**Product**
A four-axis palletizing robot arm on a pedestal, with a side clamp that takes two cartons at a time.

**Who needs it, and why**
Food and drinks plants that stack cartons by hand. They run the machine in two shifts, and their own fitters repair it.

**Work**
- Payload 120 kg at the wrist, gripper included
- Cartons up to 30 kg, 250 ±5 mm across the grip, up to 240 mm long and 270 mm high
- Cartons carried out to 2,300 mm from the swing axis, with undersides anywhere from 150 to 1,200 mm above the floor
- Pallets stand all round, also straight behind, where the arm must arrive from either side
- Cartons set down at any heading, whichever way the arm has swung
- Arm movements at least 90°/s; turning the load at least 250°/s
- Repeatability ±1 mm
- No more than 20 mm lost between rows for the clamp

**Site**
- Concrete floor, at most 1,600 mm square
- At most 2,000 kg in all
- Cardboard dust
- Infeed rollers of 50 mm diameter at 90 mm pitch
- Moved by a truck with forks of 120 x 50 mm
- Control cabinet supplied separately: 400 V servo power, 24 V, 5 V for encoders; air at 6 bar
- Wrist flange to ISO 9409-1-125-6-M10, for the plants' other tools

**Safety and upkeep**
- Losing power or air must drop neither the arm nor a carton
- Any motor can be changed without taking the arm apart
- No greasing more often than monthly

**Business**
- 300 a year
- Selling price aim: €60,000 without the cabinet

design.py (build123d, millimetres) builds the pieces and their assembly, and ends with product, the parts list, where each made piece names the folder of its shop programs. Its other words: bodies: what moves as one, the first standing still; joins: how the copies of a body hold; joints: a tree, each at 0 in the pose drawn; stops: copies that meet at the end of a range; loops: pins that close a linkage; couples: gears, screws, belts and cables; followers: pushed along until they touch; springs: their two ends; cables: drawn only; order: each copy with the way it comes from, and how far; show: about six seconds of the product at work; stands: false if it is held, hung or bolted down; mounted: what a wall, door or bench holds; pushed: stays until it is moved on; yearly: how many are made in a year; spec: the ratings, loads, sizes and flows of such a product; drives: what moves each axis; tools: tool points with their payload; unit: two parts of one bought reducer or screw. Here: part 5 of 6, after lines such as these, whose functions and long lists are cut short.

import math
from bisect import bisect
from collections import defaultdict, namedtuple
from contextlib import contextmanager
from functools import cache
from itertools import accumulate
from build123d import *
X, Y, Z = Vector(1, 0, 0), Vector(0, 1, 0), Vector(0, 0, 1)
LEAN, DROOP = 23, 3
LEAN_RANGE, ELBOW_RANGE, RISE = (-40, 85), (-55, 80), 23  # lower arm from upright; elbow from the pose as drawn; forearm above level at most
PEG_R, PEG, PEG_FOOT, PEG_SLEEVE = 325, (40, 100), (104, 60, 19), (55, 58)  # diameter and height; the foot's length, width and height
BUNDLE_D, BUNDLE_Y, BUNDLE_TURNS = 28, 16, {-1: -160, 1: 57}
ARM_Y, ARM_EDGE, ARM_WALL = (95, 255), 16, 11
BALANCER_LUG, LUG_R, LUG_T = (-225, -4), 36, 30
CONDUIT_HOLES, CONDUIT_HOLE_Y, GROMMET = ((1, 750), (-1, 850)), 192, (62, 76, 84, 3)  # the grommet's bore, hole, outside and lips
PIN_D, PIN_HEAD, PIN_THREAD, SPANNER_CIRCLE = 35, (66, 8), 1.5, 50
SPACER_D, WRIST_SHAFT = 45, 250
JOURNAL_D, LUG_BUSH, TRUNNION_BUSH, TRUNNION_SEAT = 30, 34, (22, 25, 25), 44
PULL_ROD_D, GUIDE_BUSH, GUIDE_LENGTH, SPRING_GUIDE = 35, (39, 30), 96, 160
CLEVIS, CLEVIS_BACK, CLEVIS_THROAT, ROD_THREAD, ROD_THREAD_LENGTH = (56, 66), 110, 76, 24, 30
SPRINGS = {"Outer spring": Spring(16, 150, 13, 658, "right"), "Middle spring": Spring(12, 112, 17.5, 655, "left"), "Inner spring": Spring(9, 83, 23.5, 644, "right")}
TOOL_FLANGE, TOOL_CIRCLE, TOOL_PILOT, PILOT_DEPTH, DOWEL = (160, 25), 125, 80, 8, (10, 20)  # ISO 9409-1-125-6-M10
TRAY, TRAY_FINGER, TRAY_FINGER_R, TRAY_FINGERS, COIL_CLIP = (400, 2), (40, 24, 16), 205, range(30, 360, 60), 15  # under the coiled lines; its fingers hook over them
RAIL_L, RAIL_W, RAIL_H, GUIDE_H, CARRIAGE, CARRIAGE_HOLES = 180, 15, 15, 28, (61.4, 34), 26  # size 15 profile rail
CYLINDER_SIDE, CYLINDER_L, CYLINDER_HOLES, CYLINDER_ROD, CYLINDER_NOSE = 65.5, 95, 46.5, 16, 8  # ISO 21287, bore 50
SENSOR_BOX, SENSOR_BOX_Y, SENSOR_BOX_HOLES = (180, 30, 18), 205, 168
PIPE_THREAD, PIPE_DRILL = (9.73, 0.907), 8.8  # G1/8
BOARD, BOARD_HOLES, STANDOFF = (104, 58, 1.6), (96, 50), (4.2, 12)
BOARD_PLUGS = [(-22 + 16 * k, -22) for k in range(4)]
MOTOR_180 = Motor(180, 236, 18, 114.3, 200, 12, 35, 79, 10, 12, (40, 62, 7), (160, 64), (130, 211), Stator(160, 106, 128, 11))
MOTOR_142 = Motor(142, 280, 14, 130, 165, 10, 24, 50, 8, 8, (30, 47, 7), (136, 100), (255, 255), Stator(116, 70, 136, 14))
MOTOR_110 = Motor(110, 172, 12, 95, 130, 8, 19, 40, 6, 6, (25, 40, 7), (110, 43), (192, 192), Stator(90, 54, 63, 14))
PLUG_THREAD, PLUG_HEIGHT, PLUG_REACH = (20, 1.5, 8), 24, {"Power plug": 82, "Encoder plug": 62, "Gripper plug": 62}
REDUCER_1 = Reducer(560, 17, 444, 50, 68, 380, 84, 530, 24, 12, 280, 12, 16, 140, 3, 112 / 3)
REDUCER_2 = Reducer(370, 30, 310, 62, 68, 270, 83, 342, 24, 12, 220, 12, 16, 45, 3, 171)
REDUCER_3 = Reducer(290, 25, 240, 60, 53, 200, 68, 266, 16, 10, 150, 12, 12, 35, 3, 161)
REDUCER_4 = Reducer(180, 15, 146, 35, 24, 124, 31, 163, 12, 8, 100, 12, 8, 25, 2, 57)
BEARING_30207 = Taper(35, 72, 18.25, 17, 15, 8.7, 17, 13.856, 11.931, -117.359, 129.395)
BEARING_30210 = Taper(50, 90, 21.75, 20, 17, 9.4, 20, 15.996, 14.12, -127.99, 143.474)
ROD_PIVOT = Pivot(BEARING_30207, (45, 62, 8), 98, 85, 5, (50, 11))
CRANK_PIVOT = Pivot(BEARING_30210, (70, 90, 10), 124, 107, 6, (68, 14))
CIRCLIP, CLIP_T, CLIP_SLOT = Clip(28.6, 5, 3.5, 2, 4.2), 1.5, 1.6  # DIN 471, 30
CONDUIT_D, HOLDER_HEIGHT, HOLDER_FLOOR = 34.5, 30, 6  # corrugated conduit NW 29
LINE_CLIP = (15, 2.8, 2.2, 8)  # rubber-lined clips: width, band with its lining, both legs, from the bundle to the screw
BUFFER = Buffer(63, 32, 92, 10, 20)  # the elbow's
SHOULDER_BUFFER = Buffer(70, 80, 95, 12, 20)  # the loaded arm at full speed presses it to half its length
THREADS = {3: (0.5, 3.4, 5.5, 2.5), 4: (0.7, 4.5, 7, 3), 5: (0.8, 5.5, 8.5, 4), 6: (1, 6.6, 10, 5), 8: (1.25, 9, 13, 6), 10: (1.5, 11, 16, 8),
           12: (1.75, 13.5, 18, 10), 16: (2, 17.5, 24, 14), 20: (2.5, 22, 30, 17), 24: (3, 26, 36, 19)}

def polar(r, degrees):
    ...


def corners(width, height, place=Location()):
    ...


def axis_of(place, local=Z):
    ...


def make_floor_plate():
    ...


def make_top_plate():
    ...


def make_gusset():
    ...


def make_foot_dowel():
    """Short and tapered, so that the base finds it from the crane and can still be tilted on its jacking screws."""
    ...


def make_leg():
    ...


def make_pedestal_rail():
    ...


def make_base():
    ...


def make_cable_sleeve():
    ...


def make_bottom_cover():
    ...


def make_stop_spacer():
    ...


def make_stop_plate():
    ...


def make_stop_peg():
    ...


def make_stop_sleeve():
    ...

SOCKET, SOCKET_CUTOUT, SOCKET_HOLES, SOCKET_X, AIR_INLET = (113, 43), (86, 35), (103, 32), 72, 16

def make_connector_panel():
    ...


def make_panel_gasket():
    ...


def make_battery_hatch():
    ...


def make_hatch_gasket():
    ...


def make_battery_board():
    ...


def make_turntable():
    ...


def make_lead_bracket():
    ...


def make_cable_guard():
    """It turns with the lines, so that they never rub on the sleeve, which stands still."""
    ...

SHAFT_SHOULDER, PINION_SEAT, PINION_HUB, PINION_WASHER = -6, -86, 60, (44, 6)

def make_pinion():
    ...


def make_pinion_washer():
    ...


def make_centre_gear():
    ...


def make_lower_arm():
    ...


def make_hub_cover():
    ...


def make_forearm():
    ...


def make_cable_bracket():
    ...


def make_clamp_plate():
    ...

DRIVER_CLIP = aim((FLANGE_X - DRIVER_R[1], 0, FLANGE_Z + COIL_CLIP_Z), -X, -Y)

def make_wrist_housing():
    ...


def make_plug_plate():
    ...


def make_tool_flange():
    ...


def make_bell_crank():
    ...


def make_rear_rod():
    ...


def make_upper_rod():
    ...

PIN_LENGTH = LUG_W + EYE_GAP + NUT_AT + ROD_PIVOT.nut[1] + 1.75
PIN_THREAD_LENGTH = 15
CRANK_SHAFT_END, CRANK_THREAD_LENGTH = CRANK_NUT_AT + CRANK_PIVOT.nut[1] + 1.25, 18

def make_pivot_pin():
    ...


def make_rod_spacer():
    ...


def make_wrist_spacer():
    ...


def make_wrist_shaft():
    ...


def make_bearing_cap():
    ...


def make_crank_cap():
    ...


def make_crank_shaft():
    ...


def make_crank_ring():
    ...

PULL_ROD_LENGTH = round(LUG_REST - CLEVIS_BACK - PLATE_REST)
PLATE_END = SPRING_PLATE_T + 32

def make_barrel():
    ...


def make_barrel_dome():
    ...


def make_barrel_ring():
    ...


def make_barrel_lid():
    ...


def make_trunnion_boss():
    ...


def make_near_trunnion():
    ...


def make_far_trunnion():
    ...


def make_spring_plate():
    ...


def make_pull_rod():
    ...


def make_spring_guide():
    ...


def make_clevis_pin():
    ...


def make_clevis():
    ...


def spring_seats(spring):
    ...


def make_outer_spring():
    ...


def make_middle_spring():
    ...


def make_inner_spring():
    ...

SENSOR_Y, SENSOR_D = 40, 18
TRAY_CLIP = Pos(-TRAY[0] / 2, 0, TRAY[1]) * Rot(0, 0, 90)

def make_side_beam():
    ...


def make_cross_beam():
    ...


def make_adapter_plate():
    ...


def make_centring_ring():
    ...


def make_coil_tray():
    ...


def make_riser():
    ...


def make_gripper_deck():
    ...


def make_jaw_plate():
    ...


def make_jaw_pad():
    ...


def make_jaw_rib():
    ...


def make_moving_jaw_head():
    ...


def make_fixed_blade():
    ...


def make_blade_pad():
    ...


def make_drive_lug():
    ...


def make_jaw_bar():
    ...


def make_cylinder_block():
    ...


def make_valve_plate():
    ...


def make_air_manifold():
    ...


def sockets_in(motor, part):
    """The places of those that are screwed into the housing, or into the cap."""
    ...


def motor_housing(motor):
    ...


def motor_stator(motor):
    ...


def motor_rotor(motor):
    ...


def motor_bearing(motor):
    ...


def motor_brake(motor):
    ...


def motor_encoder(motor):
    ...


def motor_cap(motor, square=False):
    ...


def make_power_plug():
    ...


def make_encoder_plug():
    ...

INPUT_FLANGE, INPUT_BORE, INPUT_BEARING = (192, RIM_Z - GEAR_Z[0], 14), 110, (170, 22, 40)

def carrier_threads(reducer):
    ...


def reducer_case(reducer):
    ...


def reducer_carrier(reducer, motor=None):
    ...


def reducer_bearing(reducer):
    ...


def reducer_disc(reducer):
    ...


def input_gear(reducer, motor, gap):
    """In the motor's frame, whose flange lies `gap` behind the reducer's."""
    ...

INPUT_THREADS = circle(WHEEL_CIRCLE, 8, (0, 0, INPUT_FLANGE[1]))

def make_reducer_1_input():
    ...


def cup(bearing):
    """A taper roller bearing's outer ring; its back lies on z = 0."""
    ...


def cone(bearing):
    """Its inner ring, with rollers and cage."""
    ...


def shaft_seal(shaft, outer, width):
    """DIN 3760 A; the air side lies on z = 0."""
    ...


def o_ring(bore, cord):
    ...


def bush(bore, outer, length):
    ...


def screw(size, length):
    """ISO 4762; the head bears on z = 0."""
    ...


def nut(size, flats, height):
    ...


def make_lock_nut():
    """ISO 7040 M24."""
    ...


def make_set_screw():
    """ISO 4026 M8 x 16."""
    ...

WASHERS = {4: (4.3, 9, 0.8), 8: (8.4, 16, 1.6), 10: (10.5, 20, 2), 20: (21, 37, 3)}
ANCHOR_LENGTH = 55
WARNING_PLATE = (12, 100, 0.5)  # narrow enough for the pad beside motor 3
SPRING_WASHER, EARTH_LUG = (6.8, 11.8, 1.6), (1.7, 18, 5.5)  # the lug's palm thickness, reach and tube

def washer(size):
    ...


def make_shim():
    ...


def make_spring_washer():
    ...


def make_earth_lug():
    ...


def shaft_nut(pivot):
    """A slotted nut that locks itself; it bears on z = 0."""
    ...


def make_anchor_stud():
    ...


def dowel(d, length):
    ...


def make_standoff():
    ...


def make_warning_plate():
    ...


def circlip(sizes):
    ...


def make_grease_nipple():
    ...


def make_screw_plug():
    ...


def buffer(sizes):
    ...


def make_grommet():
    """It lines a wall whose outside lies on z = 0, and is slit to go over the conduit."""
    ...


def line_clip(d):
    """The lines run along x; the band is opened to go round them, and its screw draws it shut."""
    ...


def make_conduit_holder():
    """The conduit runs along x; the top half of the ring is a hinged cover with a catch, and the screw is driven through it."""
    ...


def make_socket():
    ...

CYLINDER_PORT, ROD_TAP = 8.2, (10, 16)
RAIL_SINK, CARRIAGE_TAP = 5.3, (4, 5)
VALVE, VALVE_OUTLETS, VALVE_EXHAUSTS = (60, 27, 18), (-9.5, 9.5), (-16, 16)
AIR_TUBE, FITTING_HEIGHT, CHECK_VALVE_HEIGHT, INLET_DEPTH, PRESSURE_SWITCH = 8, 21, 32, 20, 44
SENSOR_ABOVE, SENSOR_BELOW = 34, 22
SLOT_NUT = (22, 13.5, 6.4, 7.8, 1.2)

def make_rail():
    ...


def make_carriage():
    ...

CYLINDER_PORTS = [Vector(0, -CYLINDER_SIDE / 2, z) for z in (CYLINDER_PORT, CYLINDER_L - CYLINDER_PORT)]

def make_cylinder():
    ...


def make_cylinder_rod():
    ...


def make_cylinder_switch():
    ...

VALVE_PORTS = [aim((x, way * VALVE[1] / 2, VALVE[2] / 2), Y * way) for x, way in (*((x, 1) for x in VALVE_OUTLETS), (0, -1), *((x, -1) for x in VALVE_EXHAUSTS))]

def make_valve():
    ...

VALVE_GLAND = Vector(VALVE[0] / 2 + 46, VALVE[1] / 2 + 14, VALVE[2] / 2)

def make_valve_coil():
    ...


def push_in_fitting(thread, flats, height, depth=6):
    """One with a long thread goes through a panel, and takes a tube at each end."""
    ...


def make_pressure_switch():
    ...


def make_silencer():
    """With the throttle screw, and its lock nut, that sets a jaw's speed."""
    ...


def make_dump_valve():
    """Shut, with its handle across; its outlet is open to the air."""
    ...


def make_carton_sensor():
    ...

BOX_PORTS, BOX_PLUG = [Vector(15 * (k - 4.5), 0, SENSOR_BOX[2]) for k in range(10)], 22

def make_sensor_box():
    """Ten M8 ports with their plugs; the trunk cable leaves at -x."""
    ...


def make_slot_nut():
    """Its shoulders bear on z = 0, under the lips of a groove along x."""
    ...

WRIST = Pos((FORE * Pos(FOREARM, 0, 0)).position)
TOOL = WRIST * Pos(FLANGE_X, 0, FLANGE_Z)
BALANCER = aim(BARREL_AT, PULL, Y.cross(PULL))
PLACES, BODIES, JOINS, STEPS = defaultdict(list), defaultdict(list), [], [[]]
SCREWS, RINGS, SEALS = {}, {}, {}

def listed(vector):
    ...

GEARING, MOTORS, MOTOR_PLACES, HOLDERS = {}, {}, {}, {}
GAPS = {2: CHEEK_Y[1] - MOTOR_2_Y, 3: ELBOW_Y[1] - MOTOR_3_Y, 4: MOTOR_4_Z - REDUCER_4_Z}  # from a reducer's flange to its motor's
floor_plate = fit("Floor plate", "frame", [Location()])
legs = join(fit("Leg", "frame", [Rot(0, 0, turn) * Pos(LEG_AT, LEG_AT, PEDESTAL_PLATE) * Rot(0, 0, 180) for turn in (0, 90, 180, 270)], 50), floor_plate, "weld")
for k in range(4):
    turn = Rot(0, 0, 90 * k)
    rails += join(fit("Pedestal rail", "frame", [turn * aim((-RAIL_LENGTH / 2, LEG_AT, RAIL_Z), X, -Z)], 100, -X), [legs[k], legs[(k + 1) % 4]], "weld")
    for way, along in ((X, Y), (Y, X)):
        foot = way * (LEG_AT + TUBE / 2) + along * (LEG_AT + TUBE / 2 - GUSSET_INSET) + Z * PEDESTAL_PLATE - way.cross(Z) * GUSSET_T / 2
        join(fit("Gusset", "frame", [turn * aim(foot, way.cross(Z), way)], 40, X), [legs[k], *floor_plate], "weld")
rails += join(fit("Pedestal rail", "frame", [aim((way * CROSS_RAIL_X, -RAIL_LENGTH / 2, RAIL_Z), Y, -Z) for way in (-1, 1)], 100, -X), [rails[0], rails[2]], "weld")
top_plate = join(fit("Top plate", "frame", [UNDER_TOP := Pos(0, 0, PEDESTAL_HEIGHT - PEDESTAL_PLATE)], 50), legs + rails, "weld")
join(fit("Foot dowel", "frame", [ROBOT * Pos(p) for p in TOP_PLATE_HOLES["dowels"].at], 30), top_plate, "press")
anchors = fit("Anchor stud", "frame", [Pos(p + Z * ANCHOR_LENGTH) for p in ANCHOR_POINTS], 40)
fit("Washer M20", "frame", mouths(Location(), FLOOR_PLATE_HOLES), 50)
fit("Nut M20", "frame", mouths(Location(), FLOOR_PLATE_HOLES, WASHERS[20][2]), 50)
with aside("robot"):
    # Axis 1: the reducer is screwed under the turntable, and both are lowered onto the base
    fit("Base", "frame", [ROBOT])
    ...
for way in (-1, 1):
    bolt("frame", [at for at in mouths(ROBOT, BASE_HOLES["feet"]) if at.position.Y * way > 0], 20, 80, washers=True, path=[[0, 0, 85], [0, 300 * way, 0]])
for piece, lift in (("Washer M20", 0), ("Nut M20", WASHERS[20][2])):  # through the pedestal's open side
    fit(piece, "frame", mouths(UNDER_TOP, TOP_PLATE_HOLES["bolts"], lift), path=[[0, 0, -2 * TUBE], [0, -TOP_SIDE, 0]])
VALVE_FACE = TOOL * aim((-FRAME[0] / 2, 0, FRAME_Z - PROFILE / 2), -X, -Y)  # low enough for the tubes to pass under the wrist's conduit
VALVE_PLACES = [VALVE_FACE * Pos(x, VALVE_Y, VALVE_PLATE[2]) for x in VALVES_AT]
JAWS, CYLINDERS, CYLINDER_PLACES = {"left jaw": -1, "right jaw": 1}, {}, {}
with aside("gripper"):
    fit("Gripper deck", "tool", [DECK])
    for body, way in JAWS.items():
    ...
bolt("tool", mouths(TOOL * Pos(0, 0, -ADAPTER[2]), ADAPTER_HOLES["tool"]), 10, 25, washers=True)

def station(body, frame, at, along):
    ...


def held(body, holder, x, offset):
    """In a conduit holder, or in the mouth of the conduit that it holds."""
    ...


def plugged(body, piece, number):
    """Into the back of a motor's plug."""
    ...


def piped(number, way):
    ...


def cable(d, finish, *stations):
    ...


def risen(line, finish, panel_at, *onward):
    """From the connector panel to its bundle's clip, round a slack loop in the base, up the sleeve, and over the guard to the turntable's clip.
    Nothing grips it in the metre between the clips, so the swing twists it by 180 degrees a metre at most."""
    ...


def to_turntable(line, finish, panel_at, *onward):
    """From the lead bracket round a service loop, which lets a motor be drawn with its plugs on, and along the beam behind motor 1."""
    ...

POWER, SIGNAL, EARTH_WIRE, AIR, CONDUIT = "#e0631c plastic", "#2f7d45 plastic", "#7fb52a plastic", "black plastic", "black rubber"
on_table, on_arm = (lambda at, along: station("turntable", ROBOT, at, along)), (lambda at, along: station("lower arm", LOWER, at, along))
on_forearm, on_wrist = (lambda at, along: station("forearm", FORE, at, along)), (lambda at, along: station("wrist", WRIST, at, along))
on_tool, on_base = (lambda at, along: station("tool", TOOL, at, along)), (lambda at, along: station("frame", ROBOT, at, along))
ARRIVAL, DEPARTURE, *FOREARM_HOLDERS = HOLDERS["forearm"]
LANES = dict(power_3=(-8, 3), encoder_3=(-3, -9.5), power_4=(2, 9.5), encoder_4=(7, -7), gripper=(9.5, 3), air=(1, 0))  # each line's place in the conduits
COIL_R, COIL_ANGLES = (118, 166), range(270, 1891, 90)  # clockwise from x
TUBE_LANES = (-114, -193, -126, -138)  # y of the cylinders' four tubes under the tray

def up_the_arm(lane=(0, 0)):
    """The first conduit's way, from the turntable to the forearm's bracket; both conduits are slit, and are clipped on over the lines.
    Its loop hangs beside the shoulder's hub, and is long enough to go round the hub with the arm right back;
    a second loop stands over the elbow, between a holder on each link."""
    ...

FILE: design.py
def along_forearm(lane=(0, 0)):
    """The second conduit's way, from the bracket to the wrist; with the forearm right up, its loop passes more than 20 above the turning gripper."""
    return [held("forearm", DEPARTURE, -2, lane), *(held("forearm", holder, 0, lane) for holder in FOREARM_HOLDERS), on_wrist((-108, -152, -64), (0.24, -0.47, -0.85)),
            on_wrist((-8, -203, -158), (1, 0.04, 0.08)), held("wrist", HOLDERS["wrist"], 14, lane)]


def to_forearm(line, finish, panel_at, *onward):
    return risen(line, finish, panel_at, *up_the_arm(LANES[line]), *onward)


def to_wrist(line, finish, panel_at, *onward):
    return to_forearm(line, finish, panel_at, *along_forearm(LANES[line]), *onward)


def to_motor_4(line, finish, panel_at, plug, over_cheek):
    """The sockets sit in the motor's cap, so that the plugs end 45 above the cheek."""
    return to_wrist(line, finish, panel_at, over_cheek, plugged("wrist", plug, 4))


def coiled(finish, start, layer, *onward):
    """From the wrist's plug plate to the clip on its driver finger, and on to the clip on the tray. Between the clips the cable and the air tube
    are bonded, one on the other, and heat-set as a flat spiral of five turns. Wound up by a turn of axis 4 it stays loose on flange and finger,
    and opened by a turn it lies under the hooks of the tray's fingers."""
    z, (first, *_, last) = TRAY[1] + AIR_TUBE * (layer + 0.5) + 0.2, COIL_ANGLES
    driver = station("wrist", WRIST * DRIVER_CLIP, (0, AIR_TUBE * (layer - 0.5), COIL_CLIP / 2 + LINE_CLIP[1]), -X)
    spiral = [station("tool" if angle > first else "wrist", TOOL, (*polar(COIL_R[0] + (COIL_R[1] - COIL_R[0]) * (angle - first) / (last - first), -angle), z), polar(1, -angle - 89))
              for angle in COIL_ANGLES]
    return cable(AIR_TUBE, finish, start, station("wrist", TOOL, (30, -122 + 10 * layer, 52 + 8 * layer), (-1, 0, -0.25)),
                 station("wrist", TOOL, (-82, -82, 36 + 8 * layer), (-1, 1, -0.1)), driver, *spiral, station("tool", TOOL * TRAY_CLIP, (0, 0, z), X), *onward)


def to_box(port):
    return station("tool", BOX_PLACE, BOX_PORTS[port] + Z * BOX_PLUG, -Z)


CABLES = [
    # earth, from the power socket's terminal to the stud in the base
    cable(4, EARTH_WIRE, station("frame", PANEL_FACE, (-108, 10, -INLET_DEPTH), -Z), on_base((-160, -84, 100), (1, 0.2, 0.5)), on_base((-135, -60, 155), (0, 0.2, 1)), station("frame", EARTH, (EARTH_LUG[1], 0, EARTH_LUG[2] / 2), -X)),
    # axes 1 and 2
    to_turntable("power_1", POWER, (-98, -4), on_table((122, -105, 500), (0.2, -1, -0.6)), on_table((120, -178, 472), (-0.1, -1, 0.2)), plugged("turntable", "Power plug", 1)),
    to_turntable("encoder_1", SIGNAL, (38, -8), on_table((112, -90, 545), (0.3, -1, 0.3)), plugged("turntable", "Encoder plug", 1)),
    to_turntable("power_2", POWER, (-78, -4), on_table((142, -105, 505), (0.4, -1, -0.5)), on_table((195, -205, 478), (1, -0.8, 0.3)), plugged("turntable", "Power plug", 2)),
    to_turntable("encoder_2", SIGNAL, (50, -8), on_table((144, -110, 524), (0.3, -1, -0.4)), on_table((200, -270, 510), (0.8, -0.8, 0.4)), plugged("turntable", "Encoder plug", 2)),
    # one pair of battery leads for each encoder, long enough for the hatch to be laid down outside
    *(cable(3, "black plastic", station("frame", BOARD_PLACE, (x + 1, y, 5), Z), on_base((70, 190, 96 + 4 * k), (0.2, -1, 0)), on_base((10, 120, 96 + 4 * k), -X),
            on_base((-150, 130, 89 + 4 * k), (-1, 0, 0.1)), station("frame", PANEL_FACE, (104, 4 * k - 14, -INLET_DEPTH), Z)) for k, (x, y) in enumerate(BOARD_PLUGS)),
    # axes 3 and 4 and the gripper share the two conduits
    cable(CONDUIT_D, CONDUIT, *up_the_arm()),
    cable(CONDUIT_D, CONDUIT, *along_forearm()),
    to_forearm("power_3", POWER, (-60, -4), on_forearm((165, -175, -70), (-0.3, -0.2, -1)), on_forearm((85, -215, -150), (-1, -0.2, -0.1)), plugged("forearm", "Power plug", 3)),
    to_forearm("encoder_3", SIGNAL, (62, -8), on_forearm((160, -155, -80), (-0.4, -0.1, -1)), on_forearm((50, -190, -165), (-1, -0.4, 0)), plugged("forearm", "Encoder plug", 3)),
    to_motor_4("power_4", POWER, (-44, -4), "Power plug", on_wrist((166, -105, -18), (0.3, 1, 0.2))),
    to_motor_4("encoder_4", SIGNAL, (74, -8), "Encoder plug", on_wrist((182, -109, -14), (1, 0.5, 0.5))),
    # the gripper's lines are parted at the wrist
    to_wrist("gripper", CONDUIT, (86, -8), on_wrist((161, -130, -37), (1, 0.1, -0.3)), plugged("wrist", "Gripper plug", 1)),
    to_wrist("air", AIR, (0, 0), on_wrist((165, -128, -36), (1, 0.3, 0)), on_wrist((246, -104, -38), (1, 0.25, 0)), station("wrist", PLACES["Air inlet"][0], (0, 0, FITTING_HEIGHT), -Z)),
    coiled(CONDUIT, station("wrist", PLACES["Gripper plug"][0], (0, 0, -PLUG_THREAD[2]), -Z), 0, on_tool((-195, 85, 8), (0, 1, -0.05)), on_tool((-168, 192, -40), (0.7, 0.5, -1)),
           station("tool", BOX_PLACE, (-SENSOR_BOX[0] / 2 - 12, 0, SENSOR_BOX[2] / 2), X)),
    coiled(AIR, station("wrist", PLACES["Air inlet"][0], (0, 0, -INLET_DEPTH), -Z), 1, on_tool((-214, 82, 13), (-0.3, 1, -0.1)), on_tool((-262, 150, 10), (-1, 1, 0)), station("tool", PLACES["Check valve"][0], (0, 0, CHECK_VALVE_HEIGHT), -Z)),
    cable(4, CONDUIT, station("tool", PLACES["Pressure switch"][0], (0, 0, PRESSURE_SWITCH), Z), on_tool((-282, 276, -40), (0.3, 0, 1)), on_tool((-140, 240, -4), (1, -0.3, 0)), to_box(3)),
]
for side_of, valve in enumerate(VALVE_PLACES):
    supply, out = 7 + 3 * side_of, 2 * side_of - 1
    # a tube from the manifold to the valve, and two from the valve to its cylinder
    CABLES.append(cable(AIR_TUBE, AIR, piped(11 + side_of, 1), station("tool", VALVE_FACE, (-118 + 55 * side_of, -70 - 14 * side_of, 20), X), piped(supply, -1)))
    for port_number in (0, 1):
        lane = 2 * side_of + port_number
        y = TUBE_LANES[lane]
        turn_back = [] if side_of else [on_tool((-72, y, -14), (1, 0, -0.2)), on_tool((-38, y + 30, -33), (0, 1, -0.6))]
        over = station("tool", valve, (VALVE_OUTLETS[port_number] + 36, 60, 26 - 9 * lane), X)
        CABLES.append(cable(AIR_TUBE, AIR, piped(supply - 2 + port_number, 1), over, on_tool((-245, 0.8 * y - 20, -6), (0.8, -0.6, -0.05)), on_tool((-150, y, -10), X), *turn_back, piped(lane + 1, -1)))
    # the valve's coil, the carton sensor and the cylinder's two switches plug into the box
    CABLES.append(cable(5, CONDUIT, station("tool", valve, VALVE_GLAND, X), station("tool", valve, VALVE_GLAND + Vector(18, 26, 0), Y),
                        on_tool((-258 - 6 * side_of, 20 - 120 * side_of, -6), (0, 1, -0.2)), on_tool((-255 - 6 * side_of, 105, -14), (0.4, 1, 0)),
                        on_tool((-130, 200 + 8 * side_of, -10), (1, 0.2, -0.1)), to_box(4 + side_of)))
    CABLES.append(cable(4, CONDUIT, station("tool", SENSOR_PLACES[side_of], (0, 0, SENSOR_ABOVE), Z), on_tool((out * 112, 90, -28), (-out * 0.6, 1, 0)), to_box(2 + 5 * side_of)))
    for k in (0, 1):
        switch = PLACES["Cylinder switch"][2 * side_of + k]
        CABLES.append(cable(3, CONDUIT, station("tool", switch, (0, 2, 3), (0, 1, -0.8)), on_tool((out * 178, -20, -56 - 5 * k), Y), on_tool((out * (150 - 8 * k), 150, -45), (-out * 0.7, 1, 0.4)),
                            to_box(9 - k if side_of else k)))


if __name__ == "__main__":
    assembly = Compound(children=[
        PLACES["Floor plate"][0] * make_floor_plate(),  # Floor plate-1
        *[at * piece for piece in [make_leg()] for at in PLACES["Leg"]],  # Leg
        *[at * piece for piece in [make_pedestal_rail()] for at in PLACES["Pedestal rail"]],  # Pedestal rail
        *[at * piece for piece in [make_gusset()] for at in PLACES["Gusset"]],  # Gusset
        PLACES["Top plate"][0] * make_top_plate(),  # Top plate-1
        *[at * piece for piece in [make_foot_dowel()] for at in PLACES["Foot dowel"]],  # Foot dowel
        *[at * piece for piece in [make_anchor_stud()] for at in PLACES["Anchor stud"]],  # Anchor stud
        *[at * piece for piece in [washer(20)] for at in PLACES["Washer M20"]],  # Washer M20
        *[at * piece for piece in [nut(20, 30, 18)] for at in PLACES["Nut M20"]],  # Nut M20
        PLACES["Base"][0] * make_base(),  # Base-1
        PLACES["Stop spacer"][0] * make_stop_spacer(),  # Stop spacer-1
        PLACES["Stop peg"][0] * make_stop_peg(),  # Stop peg-1
        PLACES["Stop plate"][0] * make_stop_plate(),  # Stop plate-1
        PLACES["Stop sleeve"][0] * make_stop_sleeve(),  # Stop sleeve-1
        PLACES["Turntable"][0] * make_turntable(),  # Turntable-1
        PLACES["Cable guard"][0] * make_cable_guard(),  # Cable guard-1
        *[at * piece for piece in [make_screw_plug()] for at in PLACES["Screw plug"]],  # Screw plug
        PLACES["Shaft seal 100x120x12"][0] * shaft_seal(100, 120, 12),  # Shaft seal 100x120x12-1
        PLACES["Reducer 1 input"][0] * make_reducer_1_input(),  # Reducer 1 input-1
        PLACES["Reducer 1 carrier"][0] * reducer_carrier(REDUCER_1),  # Reducer 1 carrier-1
        PLACES["Reducer 1 case"][0] * reducer_case(REDUCER_1),  # Reducer 1 case-1
        *[at * piece for piece in [reducer_bearing(REDUCER_1)] for at in PLACES["Reducer 1 bearing"]],  # Reducer 1 bearing
        *[at * piece for piece in [reducer_disc(REDUCER_1)] for at in PLACES["Reducer 1 disc"]],  # Reducer 1 disc
        PLACES["O-ring 439.4x3"][0] * o_ring(*RINGS["O-ring 439.4x3"]),  # O-ring 439.4x3-1
        PLACES["O-ring 232x3"][0] * o_ring(*RINGS["O-ring 232x3"]),  # O-ring 232x3-1
        PLACES["O-ring 12x2"][0] * o_ring(*RINGS["O-ring 12x2"]),  # O-ring 12x2-1
        PLACES["Centre gear"][0] * make_centre_gear(),  # Centre gear-1
        *[at * piece for piece in [screw(8, 30)] for at in PLACES["Screw M8x30"]],  # Screw M8x30
        *[at * piece for piece in [screw(12, 35)] for at in PLACES["Screw M12x35"]],  # Screw M12x35
        *[at * piece for piece in [screw(16, 55)] for at in PLACES["Screw M16x55"]],  # Screw M16x55
        PLACES["Cable sleeve"][0] * make_cable_sleeve(),  # Cable sleeve-1
        PLACES["O-ring 95.4x3"][0] * o_ring(*RINGS["O-ring 95.4x3"]),  # O-ring 95.4x3-1
        *[at * piece for piece in [screw(6, 20)] for at in PLACES["Screw M6x20"]],  # Screw M6x20
        *[at * piece for piece in [line_clip(BUNDLE_D)] for at in PLACES["Cable clip 28"]],  # Cable clip 28
        PLACES["Lead bracket"][0] * make_lead_bracket(),  # Lead bracket-1
        PLACES["Earth lug"][0] * make_earth_lug(),  # Earth lug-1
        PLACES["Spring washer"][0] * make_spring_washer(),  # Spring washer-1
        *[at * piece for piece in [screw(6, 12)] for at in PLACES["Screw M6x12"]],  # Screw M6x12
        *[at * piece for piece in [motor_housing(MOTOR_180)] for at in PLACES["Motor 180 housing"]],  # Motor 180 housing
        *[at * piece for piece in [motor_stator(MOTOR_180)] for at in PLACES["Motor 180 stator"]],  # Motor 180 stator
        *[at * piece for piece in [motor_rotor(MOTOR_180)] for at in PLACES["Motor 180 rotor"]],  # Motor 180 rotor
        *[at * piece for piece in [motor_bearing(MOTOR_180)] for at in PLACES["Motor 180 bearing"]],  # Motor 180 bearing
        *[at * piece for piece in [motor_brake(MOTOR_180)] for at in PLACES["Motor 180 brake"]],  # Motor 180 brake
        *[at * piece for piece in [motor_encoder(MOTOR_180)] for at in PLACES["Motor 180 encoder"]],  # Motor 180 encoder
        PLACES["Motor 180 cover"][0] * motor_cap(MOTOR_180, square=True),  # Motor 180 cover-1
        *[at * piece for piece in [shaft_seal(40, 62, 7)] for at in PLACES["Shaft seal 40x62x7"]],  # Shaft seal 40x62x7
        *[at * piece for piece in [o_ring(*RINGS["O-ring 118x2"])] for at in PLACES["O-ring 118x2"]],  # O-ring 118x2
        *[at * piece for piece in [make_power_plug()] for at in PLACES["Power plug"]],  # Power plug
        *[at * piece for piece in [make_encoder_plug()] for at in PLACES["Encoder plug"]],  # Encoder plug
        PLACES["Pinion"][0] * make_pinion(),  # Pinion-1
        PLACES["Pinion washer"][0] * make_pinion_washer(),  # Pinion washer-1
        PLACES["Screw M12x30"][0] * screw(12, 30),  # Screw M12x30-1
        *[at * piece for piece in [buffer(SHOULDER_BUFFER)] for at in PLACES["Shoulder buffer"]],  # Shoulder buffer
        *[at * piece for piece in [buffer(BUFFER)] for at in PLACES["Buffer"]],  # Buffer
        *[at * piece for piece in [make_grommet()] for at in PLACES["Conduit grommet"]],  # Conduit grommet
        *[at * piece for piece in [make_conduit_holder()] for at in PLACES["Conduit holder"]],  # Conduit holder
        *[at * piece for piece in [screw(6, 16)] for at in PLACES["Screw M6x16"]],  # Screw M6x16
        PLACES["Reducer 2 input"][0] * input_gear(REDUCER_2, MOTOR_180, GAPS[2]),  # Reducer 2 input-1
        PLACES["Reducer 2 carrier"][0] * reducer_carrier(REDUCER_2, MOTOR_180),  # Reducer 2 carrier-1
        PLACES["Reducer 2 case"][0] * reducer_case(REDUCER_2),  # Reducer 2 case-1
        *[at * piece for piece in [reducer_bearing(REDUCER_2)] for at in PLACES["Reducer 2 bearing"]],  # Reducer 2 bearing
        *[at * piece for piece in [reducer_disc(REDUCER_2)] for at in PLACES["Reducer 2 disc"]],  # Reducer 2 disc
        PLACES["O-ring 305.4x3"][0] * o_ring(*RINGS["O-ring 305.4x3"]),  # O-ring 305.4x3-1
        PLACES["O-ring 172x3"][0] * o_ring(*RINGS["O-ring 172x3"]),  # O-ring 172x3-1
        *[at * piece for piece in [screw(12, 50)] for at in PLACES["Screw M12x50"]],  # Screw M12x50
        PLACES["Motor 180 cap"][0] * motor_cap(MOTOR_180),  # Motor 180 cap-1
        *[at * piece for piece in [make_warning_plate()] for at in PLACES["Warning plate"]],  # Warning plate
        PLACES["Lower arm"][0] * make_lower_arm(),  # Lower arm-1
        PLACES["Lug bush"][0] * bush(JOURNAL_D, LUG_BUSH, LUG_T),  # Lug bush-1
        *[at * piece for piece in [screw(16, 50)] for at in PLACES["Screw M16x50"]],  # Screw M16x50
        PLACES["Hub cover"][0] * make_hub_cover(),  # Hub cover-1
        PLACES["Forearm"][0] * make_forearm(),  # Forearm-1
        PLACES["Reducer 3 input"][0] * input_gear(REDUCER_3, MOTOR_142, GAPS[3]),  # Reducer 3 input-1
        PLACES["Reducer 3 carrier"][0] * reducer_carrier(REDUCER_3, MOTOR_142),  # Reducer 3 carrier-1
        PLACES["Reducer 3 case"][0] * reducer_case(REDUCER_3),  # Reducer 3 case-1
        *[at * piece for piece in [reducer_bearing(REDUCER_3)] for at in PLACES["Reducer 3 bearing"]],  # Reducer 3 bearing
        *[at * piece for piece in [reducer_disc(REDUCER_3)] for at in PLACES["Reducer 3 disc"]],  # Reducer 3 disc
        PLACES["O-ring 235.4x3"][0] * o_ring(*RINGS["O-ring 235.4x3"]),  # O-ring 235.4x3-1
        PLACES["O-ring 114x3"][0] * o_ring(*RINGS["O-ring 114x3"]),  # O-ring 114x3-1
        *[at * piece for piece in [screw(10, 40)] for at in PLACES["Screw M10x40"]],  # Screw M10x40
        PLACES["Motor 142 housing"][0] * motor_housing(MOTOR_142),  # Motor 142 housing-1
        PLACES["Motor 142 stator"][0] * motor_stator(MOTOR_142),  # Motor 142 stator-1
        PLACES["Motor 142 rotor"][0] * motor_rotor(MOTOR_142),  # Motor 142 rotor-1
        *[at * piece for piece in [motor_bearing(MOTOR_142)] for at in PLACES["Motor 142 bearing"]],  # Motor 142 bearing

        PLACES["Motor 142 brake"][0] * motor_brake(MOTOR_142),  # Motor 142 brake-1
        PLACES["Motor 142 encoder"][0] * motor_encoder(MOTOR_142),  # Motor 142 encoder-1
        PLACES["Motor 142 cap"][0] * motor_cap(MOTOR_142),  # Motor 142 cap-1
        PLACES["Shaft seal 30x47x7"][0] * shaft_seal(30, 47, 7),  # Shaft seal 30x47x7-1
        PLACES["O-ring 134x2"][0] * o_ring(*RINGS["O-ring 134x2"]),  # O-ring 134x2-1
        *[at * piece for piece in [screw(10, 30)] for at in PLACES["Screw M10x30"]],  # Screw M10x30
        *[at * piece for piece in [screw(8, 25)] for at in PLACES["Screw M8x25"]],  # Screw M8x25
        *[at * piece for piece in [make_grease_nipple()] for at in PLACES["Grease nipple"]],  # Grease nipple
        PLACES["Cable bracket"][0] * make_cable_bracket(),  # Cable bracket-1
        *[at * piece for piece in [make_clamp_plate()] for at in PLACES["Clamp plate"]],  # Clamp plate
        *[at * piece for piece in [screw(12, 45)] for at in PLACES["Screw M12x45"]],  # Screw M12x45
        PLACES["Crank shaft"][0] * make_crank_shaft(),  # Crank shaft-1
        PLACES["Bell crank"][0] * make_bell_crank(),  # Bell crank-1
        *[at * piece for piece in [cup(BEARING_30210)] for at in PLACES["Bearing 30210 cup"]],  # Bearing 30210 cup
        *[at * piece for piece in [cone(BEARING_30210)] for at in PLACES["Bearing 30210 cone"]],  # Bearing 30210 cone
        PLACES["Shaft seal 70x90x10"][0] * shaft_seal(70, 90, 10),  # Shaft seal 70x90x10-1
        PLACES["Crank ring"][0] * make_crank_ring(),  # Crank ring-1
        PLACES["Shaft nut M50"][0] * shaft_nut(CRANK_PIVOT),  # Shaft nut M50-1
        PLACES["Crank cap"][0] * make_crank_cap(),  # Crank cap-1
        PLACES["Wrist housing"][0] * make_wrist_housing(),  # Wrist housing-1
        *[at * piece for piece in [shaft_seal(45, 62, 8)] for at in PLACES["Shaft seal 45x62x8"]],  # Shaft seal 45x62x8
        PLACES["Reducer 4 input"][0] * input_gear(REDUCER_4, MOTOR_110, GAPS[4]),  # Reducer 4 input-1
        PLACES["Reducer 4 carrier"][0] * reducer_carrier(REDUCER_4, MOTOR_110),  # Reducer 4 carrier-1
        PLACES["Reducer 4 case"][0] * reducer_case(REDUCER_4),  # Reducer 4 case-1
        *[at * piece for piece in [reducer_bearing(REDUCER_4)] for at in PLACES["Reducer 4 bearing"]],  # Reducer 4 bearing
        *[at * piece for piece in [reducer_disc(REDUCER_4)] for at in PLACES["Reducer 4 disc"]],  # Reducer 4 disc
        PLACES["O-ring 142.9x2"][0] * o_ring(*RINGS["O-ring 142.9x2"]),  # O-ring 142.9x2-1
        PLACES["O-ring 76x2"][0] * o_ring(*RINGS["O-ring 76x2"]),  # O-ring 76x2-1
        PLACES["Motor 110 housing"][0] * motor_housing(MOTOR_110),  # Motor 110 housing-1
        PLACES["Motor 110 stator"][0] * motor_stator(MOTOR_110),  # Motor 110 stator-1
        PLACES["Motor 110 rotor"][0] * motor_rotor(MOTOR_110),  # Motor 110 rotor-1
        *[at * piece for piece in [motor_bearing(MOTOR_110)] for at in PLACES["Motor 110 bearing"]],  # Motor 110 bearing
        PLACES["Motor 110 brake"][0] * motor_brake(MOTOR_110),  # Motor 110 brake-1
        PLACES["Motor 110 encoder"][0] * motor_encoder(MOTOR_110),  # Motor 110 encoder-1
        PLACES["Motor 110 cap"][0] * motor_cap(MOTOR_110, square=True),  # Motor 110 cap-1
        PLACES["Shaft seal 25x40x7"][0] * shaft_seal(25, 40, 7),  # Shaft seal 25x40x7-1
        PLACES["O-ring 99x2"][0] * o_ring(*RINGS["O-ring 99x2"]),  # O-ring 99x2-1
        PLACES["Tool flange"][0] * make_tool_flange(),  # Tool flange-1
        PLACES["Plug plate"][0] * make_plug_plate(),  # Plug plate-1
        PLACES["Gripper plug"][0] * make_encoder_plug(),  # Gripper plug-1
        PLACES["Wrist shaft"][0] * make_wrist_shaft(),  # Wrist shaft-1
        *[at * piece for piece in [make_wrist_spacer()] for at in PLACES["Wrist spacer"]],  # Wrist spacer
        *[at * piece for piece in [cup(BEARING_30207)] for at in PLACES["Bearing 30207 cup"]],  # Bearing 30207 cup
        *[at * piece for piece in [cone(BEARING_30207)] for at in PLACES["Bearing 30207 cone"]],  # Bearing 30207 cone
        *[at * piece for piece in [make_shim()] for at in PLACES["Shim"]],  # Shim
        *[at * piece for piece in [make_bearing_cap()] for at in PLACES["Bearing cap"]],  # Bearing cap
        *[at * piece for piece in [screw(5, 16)] for at in PLACES["Screw M5x16"]],  # Screw M5x16
        PLACES["Rear rod"][0] * make_rear_rod(),  # Rear rod-1
        *[at * piece for piece in [make_rod_spacer()] for at in PLACES["Rod spacer"]],  # Rod spacer
        *[at * piece for piece in [make_pivot_pin()] for at in PLACES["Pivot pin"]],  # Pivot pin
        *[at * piece for piece in [shaft_nut(ROD_PIVOT)] for at in PLACES["Shaft nut M35"]],  # Shaft nut M35
        PLACES["Upper rod"][0] * make_upper_rod(),  # Upper rod-1
        PLACES["Barrel"][0] * make_barrel(),  # Barrel-1
        PLACES["Barrel dome"][0] * make_barrel_dome(),  # Barrel dome-1
        PLACES["Barrel ring"][0] * make_barrel_ring(),  # Barrel ring-1
        *[at * piece for piece in [make_trunnion_boss()] for at in PLACES["Trunnion boss"]],  # Trunnion boss
        *[at * piece for piece in [bush(*TRUNNION_BUSH)] for at in PLACES["Trunnion bush"]],  # Trunnion bush
        PLACES["Pull rod"][0] * make_pull_rod(),  # Pull rod-1
        PLACES["Spring plate"][0] * make_spring_plate(),  # Spring plate-1
        PLACES["Lock nut"][0] * make_lock_nut(),  # Lock nut-1
        PLACES["Outer spring"][0] * make_outer_spring(),  # Outer spring-1
        PLACES["Spring guide"][0] * make_spring_guide(),  # Spring guide-1
        PLACES["Middle spring"][0] * make_middle_spring(),  # Middle spring-1
        PLACES["Inner spring"][0] * make_inner_spring(),  # Inner spring-1
        PLACES["Barrel lid"][0] * make_barrel_lid(),  # Barrel lid-1
        *[at * piece for piece in [bush(PULL_ROD_D, *GUIDE_BUSH)] for at in PLACES["Guide bush"]],  # Guide bush
        PLACES["Clevis"][0] * make_clevis(),  # Clevis-1
        PLACES["Set screw"][0] * make_set_screw(),  # Set screw-1
        PLACES["Near trunnion"][0] * make_near_trunnion(),  # Near trunnion-1
        PLACES["Far trunnion"][0] * make_far_trunnion(),  # Far trunnion-1
        PLACES["Clevis pin"][0] * make_clevis_pin(),  # Clevis pin-1
        PLACES["Circlip 30"][0] * circlip(CIRCLIP),  # Circlip 30-1
        PLACES["Panel gasket"][0] * make_panel_gasket(),  # Panel gasket-1
        PLACES["Connector panel"][0] * make_connector_panel(),  # Connector panel-1
        *[at * piece for piece in [make_socket()] for at in PLACES["Socket"]],  # Socket
        *[at * piece for piece in [screw(4, 8)] for at in PLACES["Screw M4x8"]],  # Screw M4x8
        *[at * piece for piece in [push_in_fitting(AIR_INLET, 19, FITTING_HEIGHT, INLET_DEPTH)] for at in PLACES["Air inlet"]],  # Air inlet
        PLACES["Hatch gasket"][0] * make_hatch_gasket(),  # Hatch gasket-1
        PLACES["Battery hatch"][0] * make_battery_hatch(),  # Battery hatch-1
        *[at * piece for piece in [make_standoff()] for at in PLACES["Standoff"]],  # Standoff
        PLACES["Battery board"][0] * make_battery_board(),  # Battery board-1
        *[at * piece for piece in [screw(3, 8)] for at in PLACES["Screw M3x8"]],  # Screw M3x8
        PLACES["Bottom cover"][0] * make_bottom_cover(),  # Bottom cover-1
        *[at * piece for piece in [screw(20, 80)] for at in PLACES["Screw M20x80"]],  # Screw M20x80
        PLACES["Gripper deck"][0] * make_gripper_deck(),  # Gripper deck-1
        *[at * piece for piece in [make_carriage()] for at in PLACES["Carriage"]],  # Carriage
        *[at * piece for piece in [make_rail()] for at in PLACES["Rail"]],  # Rail
        *[at * piece for piece in [screw(4, 20)] for at in PLACES["Screw M4x20"]],  # Screw M4x20
        *[at * piece for piece in [make_moving_jaw_head()] for at in PLACES["Moving jaw head"]],  # Moving jaw head
        *[at * piece for piece in [make_jaw_plate()] for at in PLACES["Jaw plate"]],  # Jaw plate
        *[at * piece for piece in [make_jaw_rib()] for at in PLACES["Jaw rib"]],  # Jaw rib
        *[at * piece for piece in [make_jaw_pad()] for at in PLACES["Jaw pad"]],  # Jaw pad
        *[at * piece for piece in [make_drive_lug()] for at in PLACES["Drive lug"]],  # Drive lug
        *[at * piece for piece in [screw(4, 14)] for at in PLACES["Screw M4x14"]],  # Screw M4x14
        *[at * piece for piece in [make_cylinder()] for at in PLACES["Cylinder"]],  # Cylinder
        *[at * piece for piece in [make_cylinder_rod()] for at in PLACES["Cylinder rod"]],  # Cylinder rod
        *[at * piece for piece in [make_cylinder_block()] for at in PLACES["Cylinder block"]],  # Cylinder block
        *[at * piece for piece in [screw(8, 35)] for at in PLACES["Screw M8x35"]],  # Screw M8x35
        *[at * piece for piece in [push_in_fitting(PIPE_THREAD[0], 14, FITTING_HEIGHT)] for at in PLACES["Air fitting"]],  # Air fitting
        *[at * piece for piece in [make_cylinder_switch()] for at in PLACES["Cylinder switch"]],  # Cylinder switch
        *[at * piece for piece in [screw(10, 25)] for at in PLACES["Screw M10x25"]],  # Screw M10x25
        *[at * piece for piece in [make_jaw_bar()] for at in PLACES["Jaw bar"]],  # Jaw bar
        *[at * piece for piece in [make_fixed_blade()] for at in PLACES["Fixed blade"]],  # Fixed blade
        *[at * piece for piece in [make_blade_pad()] for at in PLACES["Blade pad"]],  # Blade pad
        *[at * piece for piece in [screw(8, 40)] for at in PLACES["Screw M8x40"]],  # Screw M8x40
        *[at * piece for piece in [make_carton_sensor()] for at in PLACES["Carton sensor"]],  # Carton sensor
        PLACES["Sensor box"][0] * make_sensor_box(),  # Sensor box-1
        *[at * piece for piece in [screw(4, 25)] for at in PLACES["Screw M4x25"]],  # Screw M4x25
        *[at * piece for piece in [make_side_beam()] for at in PLACES["Side beam"]],  # Side beam
        *[at * piece for piece in [make_slot_nut()] for at in PLACES["Slot nut"]],  # Slot nut
        *[at * piece for piece in [make_cross_beam()] for at in PLACES["Cross beam"]],  # Cross beam
        *[at * piece for piece in [washer(8)] for at in PLACES["Washer M8"]],  # Washer M8
        *[at * piece for piece in [make_riser()] for at in PLACES["Riser"]],  # Riser
        PLACES["Adapter plate"][0] * make_adapter_plate(),  # Adapter plate-1
        PLACES["Centring ring"][0] * make_centring_ring(),  # Centring ring-1
        *[at * piece for piece in [dowel(*DOWEL)] for at in PLACES["Dowel"]],  # Dowel
        PLACES["Coil tray"][0] * make_coil_tray(),  # Coil tray-1
        *[at * piece for piece in [line_clip(COIL_CLIP)] for at in PLACES["Cable clip 15"]],  # Cable clip 15
        *[at * piece for piece in [screw(8, 60)] for at in PLACES["Screw M8x60"]],  # Screw M8x60
        PLACES["Valve plate"][0] * make_valve_plate(),  # Valve plate-1
        *[at * piece for piece in [screw(8, 20)] for at in PLACES["Screw M8x20"]],  # Screw M8x20
        *[at * piece for piece in [make_valve()] for at in PLACES["Valve"]],  # Valve
        *[at * piece for piece in [make_valve_coil()] for at in PLACES["Valve coil"]],  # Valve coil
        *[at * piece for piece in [screw(3, 25)] for at in PLACES["Screw M3x25"]],  # Screw M3x25
        *[at * piece for piece in [make_silencer()] for at in PLACES["Silencer"]],  # Silencer
        PLACES["Air manifold"][0] * make_air_manifold(),  # Air manifold-1
        PLACES["Check valve"][0] * push_in_fitting(PIPE_THREAD[0], 14, CHECK_VALVE_HEIGHT),  # Check valve-1
        PLACES["Pressure switch"][0] * make_pressure_switch(),  # Pressure switch-1
        PLACES["Dump valve"][0] * make_dump_valve(),  # Dump valve-1
        *[at * piece for piece in [washer(4)] for at in PLACES["Washer M4"]],  # Washer M4
        *[at * piece for piece in [screw(4, 30)] for at in PLACES["Screw M4x30"]],  # Screw M4x30
        *[at * piece for piece in [washer(10)] for at in PLACES["Washer M10"]],  # Washer M10
    ])


def made(piece, material, finish, **more):
    return {piece: {"folder": piece.lower().replace(" ", "_"), "material": material, "finish": finish, **more}}


def bought(name, material, finish, grams, *threads):
    return {"bought": name, "material": material, "finish": finish, "grams": grams, **({"threads": list(threads)} if threads else {})}


def thread(d, at, along, length, male=False, pitch=None):
    return {"male": male, "d": d, "pitch": pitch or THREADS[d][0], "from": listed(Vector(at)), "to": listed(Vector(at) + Vector(along) * length)}


def motor_pieces(motor, rating, kilograms):
    name, sold = f"Motor {motor.frame}", f"AC servo motor {motor.frame} mm, 400 V {rating}, with 24 V holding brake and 23-bit multi-turn encoder"
    part = lambda material, finish, share, *threads: bought(sold, material, finish, round(1000 * kilograms * share), *threads)
    sockets = lambda piece: [thread(PLUG_THREAD[0], at, -X, PLUG_THREAD[2] + 1, pitch=PLUG_THREAD[1]) for at in sockets_in(motor, piece)]
    return {f"{name} housing": part("aluminium", "black paint", 0.22, *sockets("housing")),
            f"{name} stator": part("electrical steel and copper", "copper", 0.38),
            f"{name} rotor": part("steel C45 with magnets", "ground steel", 0.23, thread(motor.end_screw, (0, 0, SHAFT_SHOULDER - motor.reach), Z, 2.5 * motor.end_screw)),
            f"{name} bearing": part("bearing steel 100Cr6", "ground steel", 0.012), f"{name} brake": part("steel", "blackened steel", 0.12),
            f"{name} encoder": part("aluminium", "aluminium", 0.008), f"{name} cap": part("aluminium", "black paint" if motor is MOTOR_110 else BLUE, 0.018, *sockets("cap")),
            **({f"{name} cover": part("aluminium", "black paint", 0.018)} if motor is MOTOR_180 else {})}


def reducer_pieces(number, reducer, torque, kilograms):
    name, sold = f"Reducer {number}", f"{'hollow ' * (number == 1)}cycloidal reducer {reducer.flange} mm, {torque} N m, ratio {reducer.ratio:.3g}, with main bearings"
    part = lambda material, finish, share, *threads: bought(sold, material, finish, round(1000 * kilograms * share), *threads)
    return {f"{name} case": part("ductile iron", ORANGE, 0.3),
            f"{name} carrier": part("ductile iron", "ground steel", 0.42, *(thread(reducer.inner_screw, p, -Z, 2 * reducer.inner_screw) for p in carrier_threads(reducer))),
            f"{name} input": part("case-hardening steel 16MnCr5", "ground steel", 0.04 if number == 1 else 0.025, *(thread(8, p, Z, INPUT_FLANGE[2]) for p in INPUT_THREADS if number == 1)),
            f"{name} bearing": part("bearing steel 100Cr6", "ground steel", 0.02), f"{name} disc": part("bearing steel 100Cr6", "blackened steel", 0.09)}


def hinge(name, on, moves, place, axis=Y, **more):
    return {"name": name, "type": "hinge", "on": on, "moves": moves, "at": listed(place.position), "axis": listed(axis), **more}


def loop(first, second, place):
    return {"between": [first, second], "at": listed(place.position), "axis": [0, 1, 0]}


ORANGE, GREY, BLUE = "#f59a0c paint", "#c9d0d6 paint", "#1583d0 paint"
MILD, C45, ALLOY, PLATE = "mild steel S235", "steel C45", "alloy steel 42CrMo4", "aluminium 6061-T6"
MADE = (
    (MILD, GREY, ("Floor plate", "Top plate", "Leg", "Pedestal rail", "Gusset")),
    ("ductile iron", ORANGE, ("Base", "Turntable", "Lower arm", "Forearm", "Bell crank", "Rear rod", "Upper rod", "Clevis")),
    ("aluminium A356", ORANGE, ("Wrist housing",)),
    (MILD, ORANGE, ("Connector panel", "Battery hatch", "Bottom cover", "Stop spacer", "Stop plate", "Hub cover", "Bearing cap", "Crank cap", "Barrel", "Barrel dome", "Barrel ring", "Barrel lid", "Trunnion boss")),
    (MILD, "zinc steel", ("Cable bracket", "Clamp plate", "Plug plate", "Lead bracket")),
    ("structural steel S355", "blackened steel", ("Stop peg",)),
    (C45, "blackened steel", ("Cable sleeve", "Pinion washer", "Rod spacer", "Wrist spacer", "Crank ring", "Spring plate", "Tool flange", "Centring ring", "Clevis pin", "Foot dowel")),
    (C45, "chrome", ("Pull rod",)),
    (ALLOY, ORANGE, ("Pivot pin", "Crank shaft", "Near trunnion", "Far trunnion")),
    (ALLOY, "ground steel", ("Wrist shaft", "Centre gear")),
    ("case-hardening steel 16MnCr5", "ground steel", ("Pinion",)),
    ("spring steel", "blackened steel", SPRINGS),
    ("rubber NBR", "black rubber", ("Panel gasket", "Hatch gasket")),
    ("acetal (POM)", "black plastic", ("Spring guide",)),
    ("aluminium 5052-H32", "aluminium", ("Coil tray",)),
    ("rubber NBR", "grey rubber", ("Jaw pad", "Blade pad")),
    ("FR4", "green", ("Battery board",)),
    ("aluminium 6063-T6", "aluminium", ("Side beam", "Cross beam")),
    (PLATE, "aluminium", ("Cable guard", "Adapter plate", "Riser", "Gripper deck", "Jaw plate", "Jaw rib", "Moving jaw head", "Fixed blade", "Drive lug", "Jaw bar", "Cylinder block", "Valve plate", "Air manifold")))
STEEL, PIPE = ("bearing steel 100Cr6", "ground steel"), dict(pitch=PIPE_THREAD[1])
BUSH = ("mild steel strip with sintered bronze and PTFE lining", "tin-plated steel")
GUIDE, AIR_CYLINDER, AIR_VALVE = f"profile rail and carriage 15, standard, {RAIL_L} long, 11.4 kN", "compact air cylinder 50 x 50, inside thread M10", "5/2 spool valve G1/8 with a 24 V 3 W coil"
BOUGHT = {
    **motor_pieces(MOTOR_180, "5.5 kW, 35 N m at 1500 rpm, 3000 rpm at most", 34), **motor_pieces(MOTOR_142, "4 kW, 19 N m at 2000 rpm, 3000 rpm at most", 20),
    **motor_pieces(MOTOR_110, "1.8 kW, 6 N m at 3000 rpm", 8),
    **reducer_pieces(1, REDUCER_1, 4900, 130), **reducer_pieces(2, REDUCER_2, 4400, 66), **reducer_pieces(3, REDUCER_3, 2450, 40), **reducer_pieces(4, REDUCER_4, 410, 9),
    **{plug: bought(f"angled {kind} connector {size}, keyed, with its plug", "zinc", "nickel", grams, thread(PLUG_THREAD[0], (0, 0, 0), -Z, PLUG_THREAD[2], True, PLUG_THREAD[1]))
       for plug, kind, size, grams in (("Power plug", "servo", "M23, 8 poles, 630 V 30 A", 190), ("Encoder plug", "servo", "M17, 12 poles", 120), ("Gripper plug", "signal", "M17, 12 poles, 24 V", 120))},
    **{f"Bearing {code} {part}": bought(f"taper roller bearing {code}, {b.bore} x {b.outer} x {b.width}", *STEEL, grams)
       for code, b, weights in ((30207, BEARING_30207, (106, 214)), (30210, BEARING_30210, (180, 360))) for part, grams in zip(("cup", "cone"), weights)},
    **{name: bought("rotary shaft seal {} x {} x {}, type A, nbr".format(*sizes), "rubber", "black rubber", round(sizes[0] * sizes[2] / 14)) for name, sizes in SEALS.items()},
    **{name: {"bought": "ORING {:g}x{:g}".format(*sizes)} for name, sizes in RINGS.items()},
    **{name: {"bought": "ISO4762 M{}x{}".format(*sizes), "finish": "blackened steel" if sizes[0] >= 10 else "zinc steel"} for name, sizes in SCREWS.items()},
    **{f"Washer M{size}": {"bought": f"ISO7089 M{size}"} for size in WASHERS},
    **{f"Shaft nut M{p.bearing.bore}": bought(f"self-locking slotted shaft nut M{p.bearing.bore} x 1.5, {p.nut[0]} x {p.nut[1]}", "steel", "zinc steel", grams,
                                              thread(p.bearing.bore, (0, 0, 0), Z, p.nut[1], pitch=PIN_THREAD)) for p, grams in ((ROD_PIVOT, 70), (CRANK_PIVOT, 155))},
    "Screw M5x16": {"bought": "ISO4762 M5x16", "finish": ORANGE},
    "Nut M20": {"bought": "ISO4032 M20"}, "Lock nut": {"bought": "ISO7040 M24"}, "Set screw": {"bought": "ISO4026 M8x16"}, "Anchor stud": {"bought": f"ROD M20x{ANCHOR_LENGTH}"},
    "Dowel": {"bought": "ISO2338 {}x{}".format(*DOWEL)}, "Standoff": {"bought": f"STANDOFF M3x{STANDOFF[1]}"},
    "Lug bush": bought("wrapped bronze bush 30 x 34 x 30, CuSn8, with grease pockets", "phosphor bronze", "bronze", 50),
    "Trunnion bush": bought("wrapped composite bush {} x {} x {}".format(*TRUNNION_BUSH), *BUSH, 21),
    "Guide bush": bought("wrapped composite bush 35 x 39 x 30", *BUSH, 52),
    "Circlip 30": bought(f"shaft circlip DIN 471 {JOURNAL_D} x {CLIP_T}, groove {CIRCLIP.groove} x {CLIP_SLOT}", "spring steel", "blackened spring steel", 4) | {"flexible": True},
    "Shim": bought("shim ring 56 x 72 x 0.5, steel, DIN 988", "steel", "ground steel", 6),
    "Spring washer": bought("spring lock washer M6, DIN 127 B, 6.1 x 11.8 x 1.6", "zinc steel", "zinc steel", 1),
    "Earth lug": bought("bare ring terminal 6 mm2, M6", "copper, tinned", "tin", 2),
    "Warning plate": bought("self-adhesive warning plate {1} x {0} x {2}, yellow, PROP ARM FIRST".format(*WARNING_PLATE), "aluminium", "#f5d10c paint", 2),
    "Grease nipple": bought("cone-head lubricator M10x1", "zinc steel", "zinc steel", 6, thread(10, (0, 0, 0), -Z, 5.5, True, 1)),
    "Screw plug": bought("taper screw plug DIN906 M10x1, steel, hexagon socket 5", MILD, "zinc steel", 4, thread(10, (0, 0, 0), -Z, 8, True, 1) | {"taper": "1:16"}),
    **{name: bought("polyurethane buffer {} x {}, {} Shore A, with stud M{} x {}".format(*sizes), "rubber", finish, grams, thread(sizes.stud, (0, 0, 0), -Z, sizes.reach, True))
       for name, sizes, finish, grams in (("Buffer", BUFFER, "black rubber", 180), ("Shoulder buffer", SHOULDER_BUFFER, "#e8941c rubber", 475))},
    "Stop sleeve": bought("polyurethane sleeve {} x {} x {}, 92 Shore A".format(PEG[0], *PEG_SLEEVE), "rubber", "black rubber", 80),
    "Conduit grommet": bought(f"rubber grommet {GROMMET[0]} for a {GROMMET[1]} hole in an {ARM_WALL} wall, EPDM", "rubber", "black rubber", 38),
    **{f"Cable clip {d}": bought(f"rubber-lined steel cable clip for {d} mm, one screw M6", "zinc steel", "zinc steel", d) for d in (BUNDLE_D, COIL_CLIP)},
    "Conduit holder": bought("conduit holder NW 29 with hinged cover, one screw M6", "aluminium", "aluminium", 60),
    "Socket": bought("heavy-duty connector 16B, keyed bulkhead housing with modular insert and earth terminal, 500 V 40 A", "aluminium", "grey paint", 240),
    "Air inlet": bought("bulkhead push-in fitting M16x1, 8 mm tube, 10 bar", "brass", "nickel", 45, thread(AIR_INLET, (0, 0, 0), -Z, INLET_DEPTH, True, 1)),
    "Rail": bought(GUIDE, *STEEL, 260),
    "Carriage": bought(GUIDE, *STEEL, 180, *(thread(CARRIAGE_TAP[0], p, -Z, CARRIAGE_TAP[1]) for p in corners(CARRIAGE_HOLES, CARRIAGE_HOLES, Pos(0, 0, GUIDE_H)))),
    "Cylinder": bought(AIR_CYLINDER, "aluminium", "aluminium", 695, *(thread(8, p, Z, 16) for p in corners(CYLINDER_HOLES, CYLINDER_HOLES)),
                       *(thread(PIPE_THREAD[0], p, Y, 7.5, **PIPE) for p in CYLINDER_PORTS)),
    "Cylinder rod": bought(AIR_CYLINDER, "stainless steel", "stainless steel", 133, thread(ROD_TAP[0], (0, 0, CYLINDER_L + CYLINDER_NOSE), -Z, ROD_TAP[1])),
    "Cylinder switch": bought("magnetic cylinder switch for a T-groove, 24 V, with clamp screw", "pa6", "black plastic", 5),
    "Valve": bought(AIR_VALVE, "aluminium", "aluminium", 66, *(thread(PIPE_THREAD[0], at.position, -axis_of(at), 8, **PIPE) for at in VALVE_PORTS)),
    "Valve coil": bought(AIR_VALVE, "pa6 over copper", "black plastic", 55),
    "Air fitting": bought("push-in pneumatic fitting G1/8, 8 mm tube, straight, 10 bar", "brass", "nickel", 17, thread(PIPE_THREAD[0], (0, 0, 0), -Z, 6, True, **PIPE)),
    "Check valve": bought("push-in non-return valve G1/8, 8 mm tube, flow toward the thread, 10 bar", "brass", "nickel", 24, thread(PIPE_THREAD[0], (0, 0, 0), -Z, 6, True, **PIPE)),
    "Pressure switch": bought("pressure switch G1/8, 1 to 10 bar, 24 V, M8 plug", "stainless steel", "stainless steel", 50, thread(PIPE_THREAD[0], (0, 0, 0), -Z, 6, True, **PIPE)),
    "Silencer": bought("sintered air silencer G1/8 with exhaust throttle", "brass", "brass", 14, thread(PIPE_THREAD[0], (0, 0, 0), -Z, 6, True, **PIPE)),
    "Dump valve": bought("hand vent valve G1/8, ball type, 10 bar", "brass", "nickel", 45, thread(PIPE_THREAD[0], (0, 0, 0), -Z, 6, True, **PIPE)),
    "Carton sensor": bought("diffuse photoelectric sensor M18x1, 24 V, 400 mm", "brass", "nickel", 55, thread(SENSOR_D, (0, 0, 0), -Z, SENSOR_BELOW, True, 1)),
    "Sensor box": bought("passive sensor distribution box, 10 x M8, 24 V 4 A, with its keyed plugs", "pa6", "black plastic", 220),
    "Slot nut": bought("slide-in T-nut M8 for groove 8", "mild steel", "zinc steel", 13, thread(8, (0, 0, SLOT_NUT[4]), -Z, SLOT_NUT[2] + SLOT_NUT[4]))}
PIECES = {**{name: entry for material, finish, names in MADE for piece in names for name, entry in made(piece, material, finish).items()}, **BOUGHT}
for piece, threads in {
        "Pivot pin": [thread(PIN_D, (0, 0, PIN_LENGTH), -Z, PIN_THREAD_LENGTH, True, PIN_THREAD)],
        "Wrist shaft": [thread(PIN_D, (0, 0, way * WRIST_SHAFT / 2), Z * -way, PIN_THREAD_LENGTH, True, PIN_THREAD) for way in (-1, 1)],
        "Crank shaft": [thread(BEARING_30210.bore, (0, 0, CRANK_SHAFT_END), -Z, CRANK_THREAD_LENGTH, True, PIN_THREAD)],
        "Pull rod": [thread(ROD_THREAD, (0, 0, -PLATE_END), Z, PLATE_END - 10, True), thread(ROD_THREAD, (0, 0, PULL_ROD_LENGTH), Z, ROD_THREAD_LENGTH, True)],
        "Clevis": [thread(ROD_THREAD, (0, 0, -CLEVIS_BACK), Z, CLEVIS_BACK - CLEVIS_THROAT)]}.items():
    PIECES[piece]["threads"] = threads
# At 85 degrees of lean the arm and payload ask 7.2 kN m of the shoulder; the balancer's 14.5 kN carry 3.1 of it. The drive holds most, 4.2, at 60 degrees.
# The zeros are found by pins: swing as drawn, lower arm upright, forearm square to it, flange as drawn.
AXES = {  # range from the pose as drawn; rated and peak torque; speed
    "swing": ((-180, 180), 3900, 9800, 120), "shoulder": ([lean - LEAN for lean in LEAN_RANGE], 4400, 11000, 100), "elbow": (ELBOW_RANGE, 2450, 6100, 110), "flange": ((-360, 360), 270, 820, 288)}
spring_ends = lambda name, spring: {"copy": name, **{end: [body, listed((BALANCER * Pos(0, 0, z)).position)] for end, body, z in zip(("from", "to"), ("pull rod", "barrel"), spring_seats(spring))}}
jaws = lambda opening: dict.fromkeys(JAWS, opening)

product = {
    "name": "Four-axis palletizing robot, 120 kg, with pedestal and carton clamp",
    "yearly": 300,
    "pieces": PIECES,
    "bodies": dict(BODIES),
    "joins": JOINS,
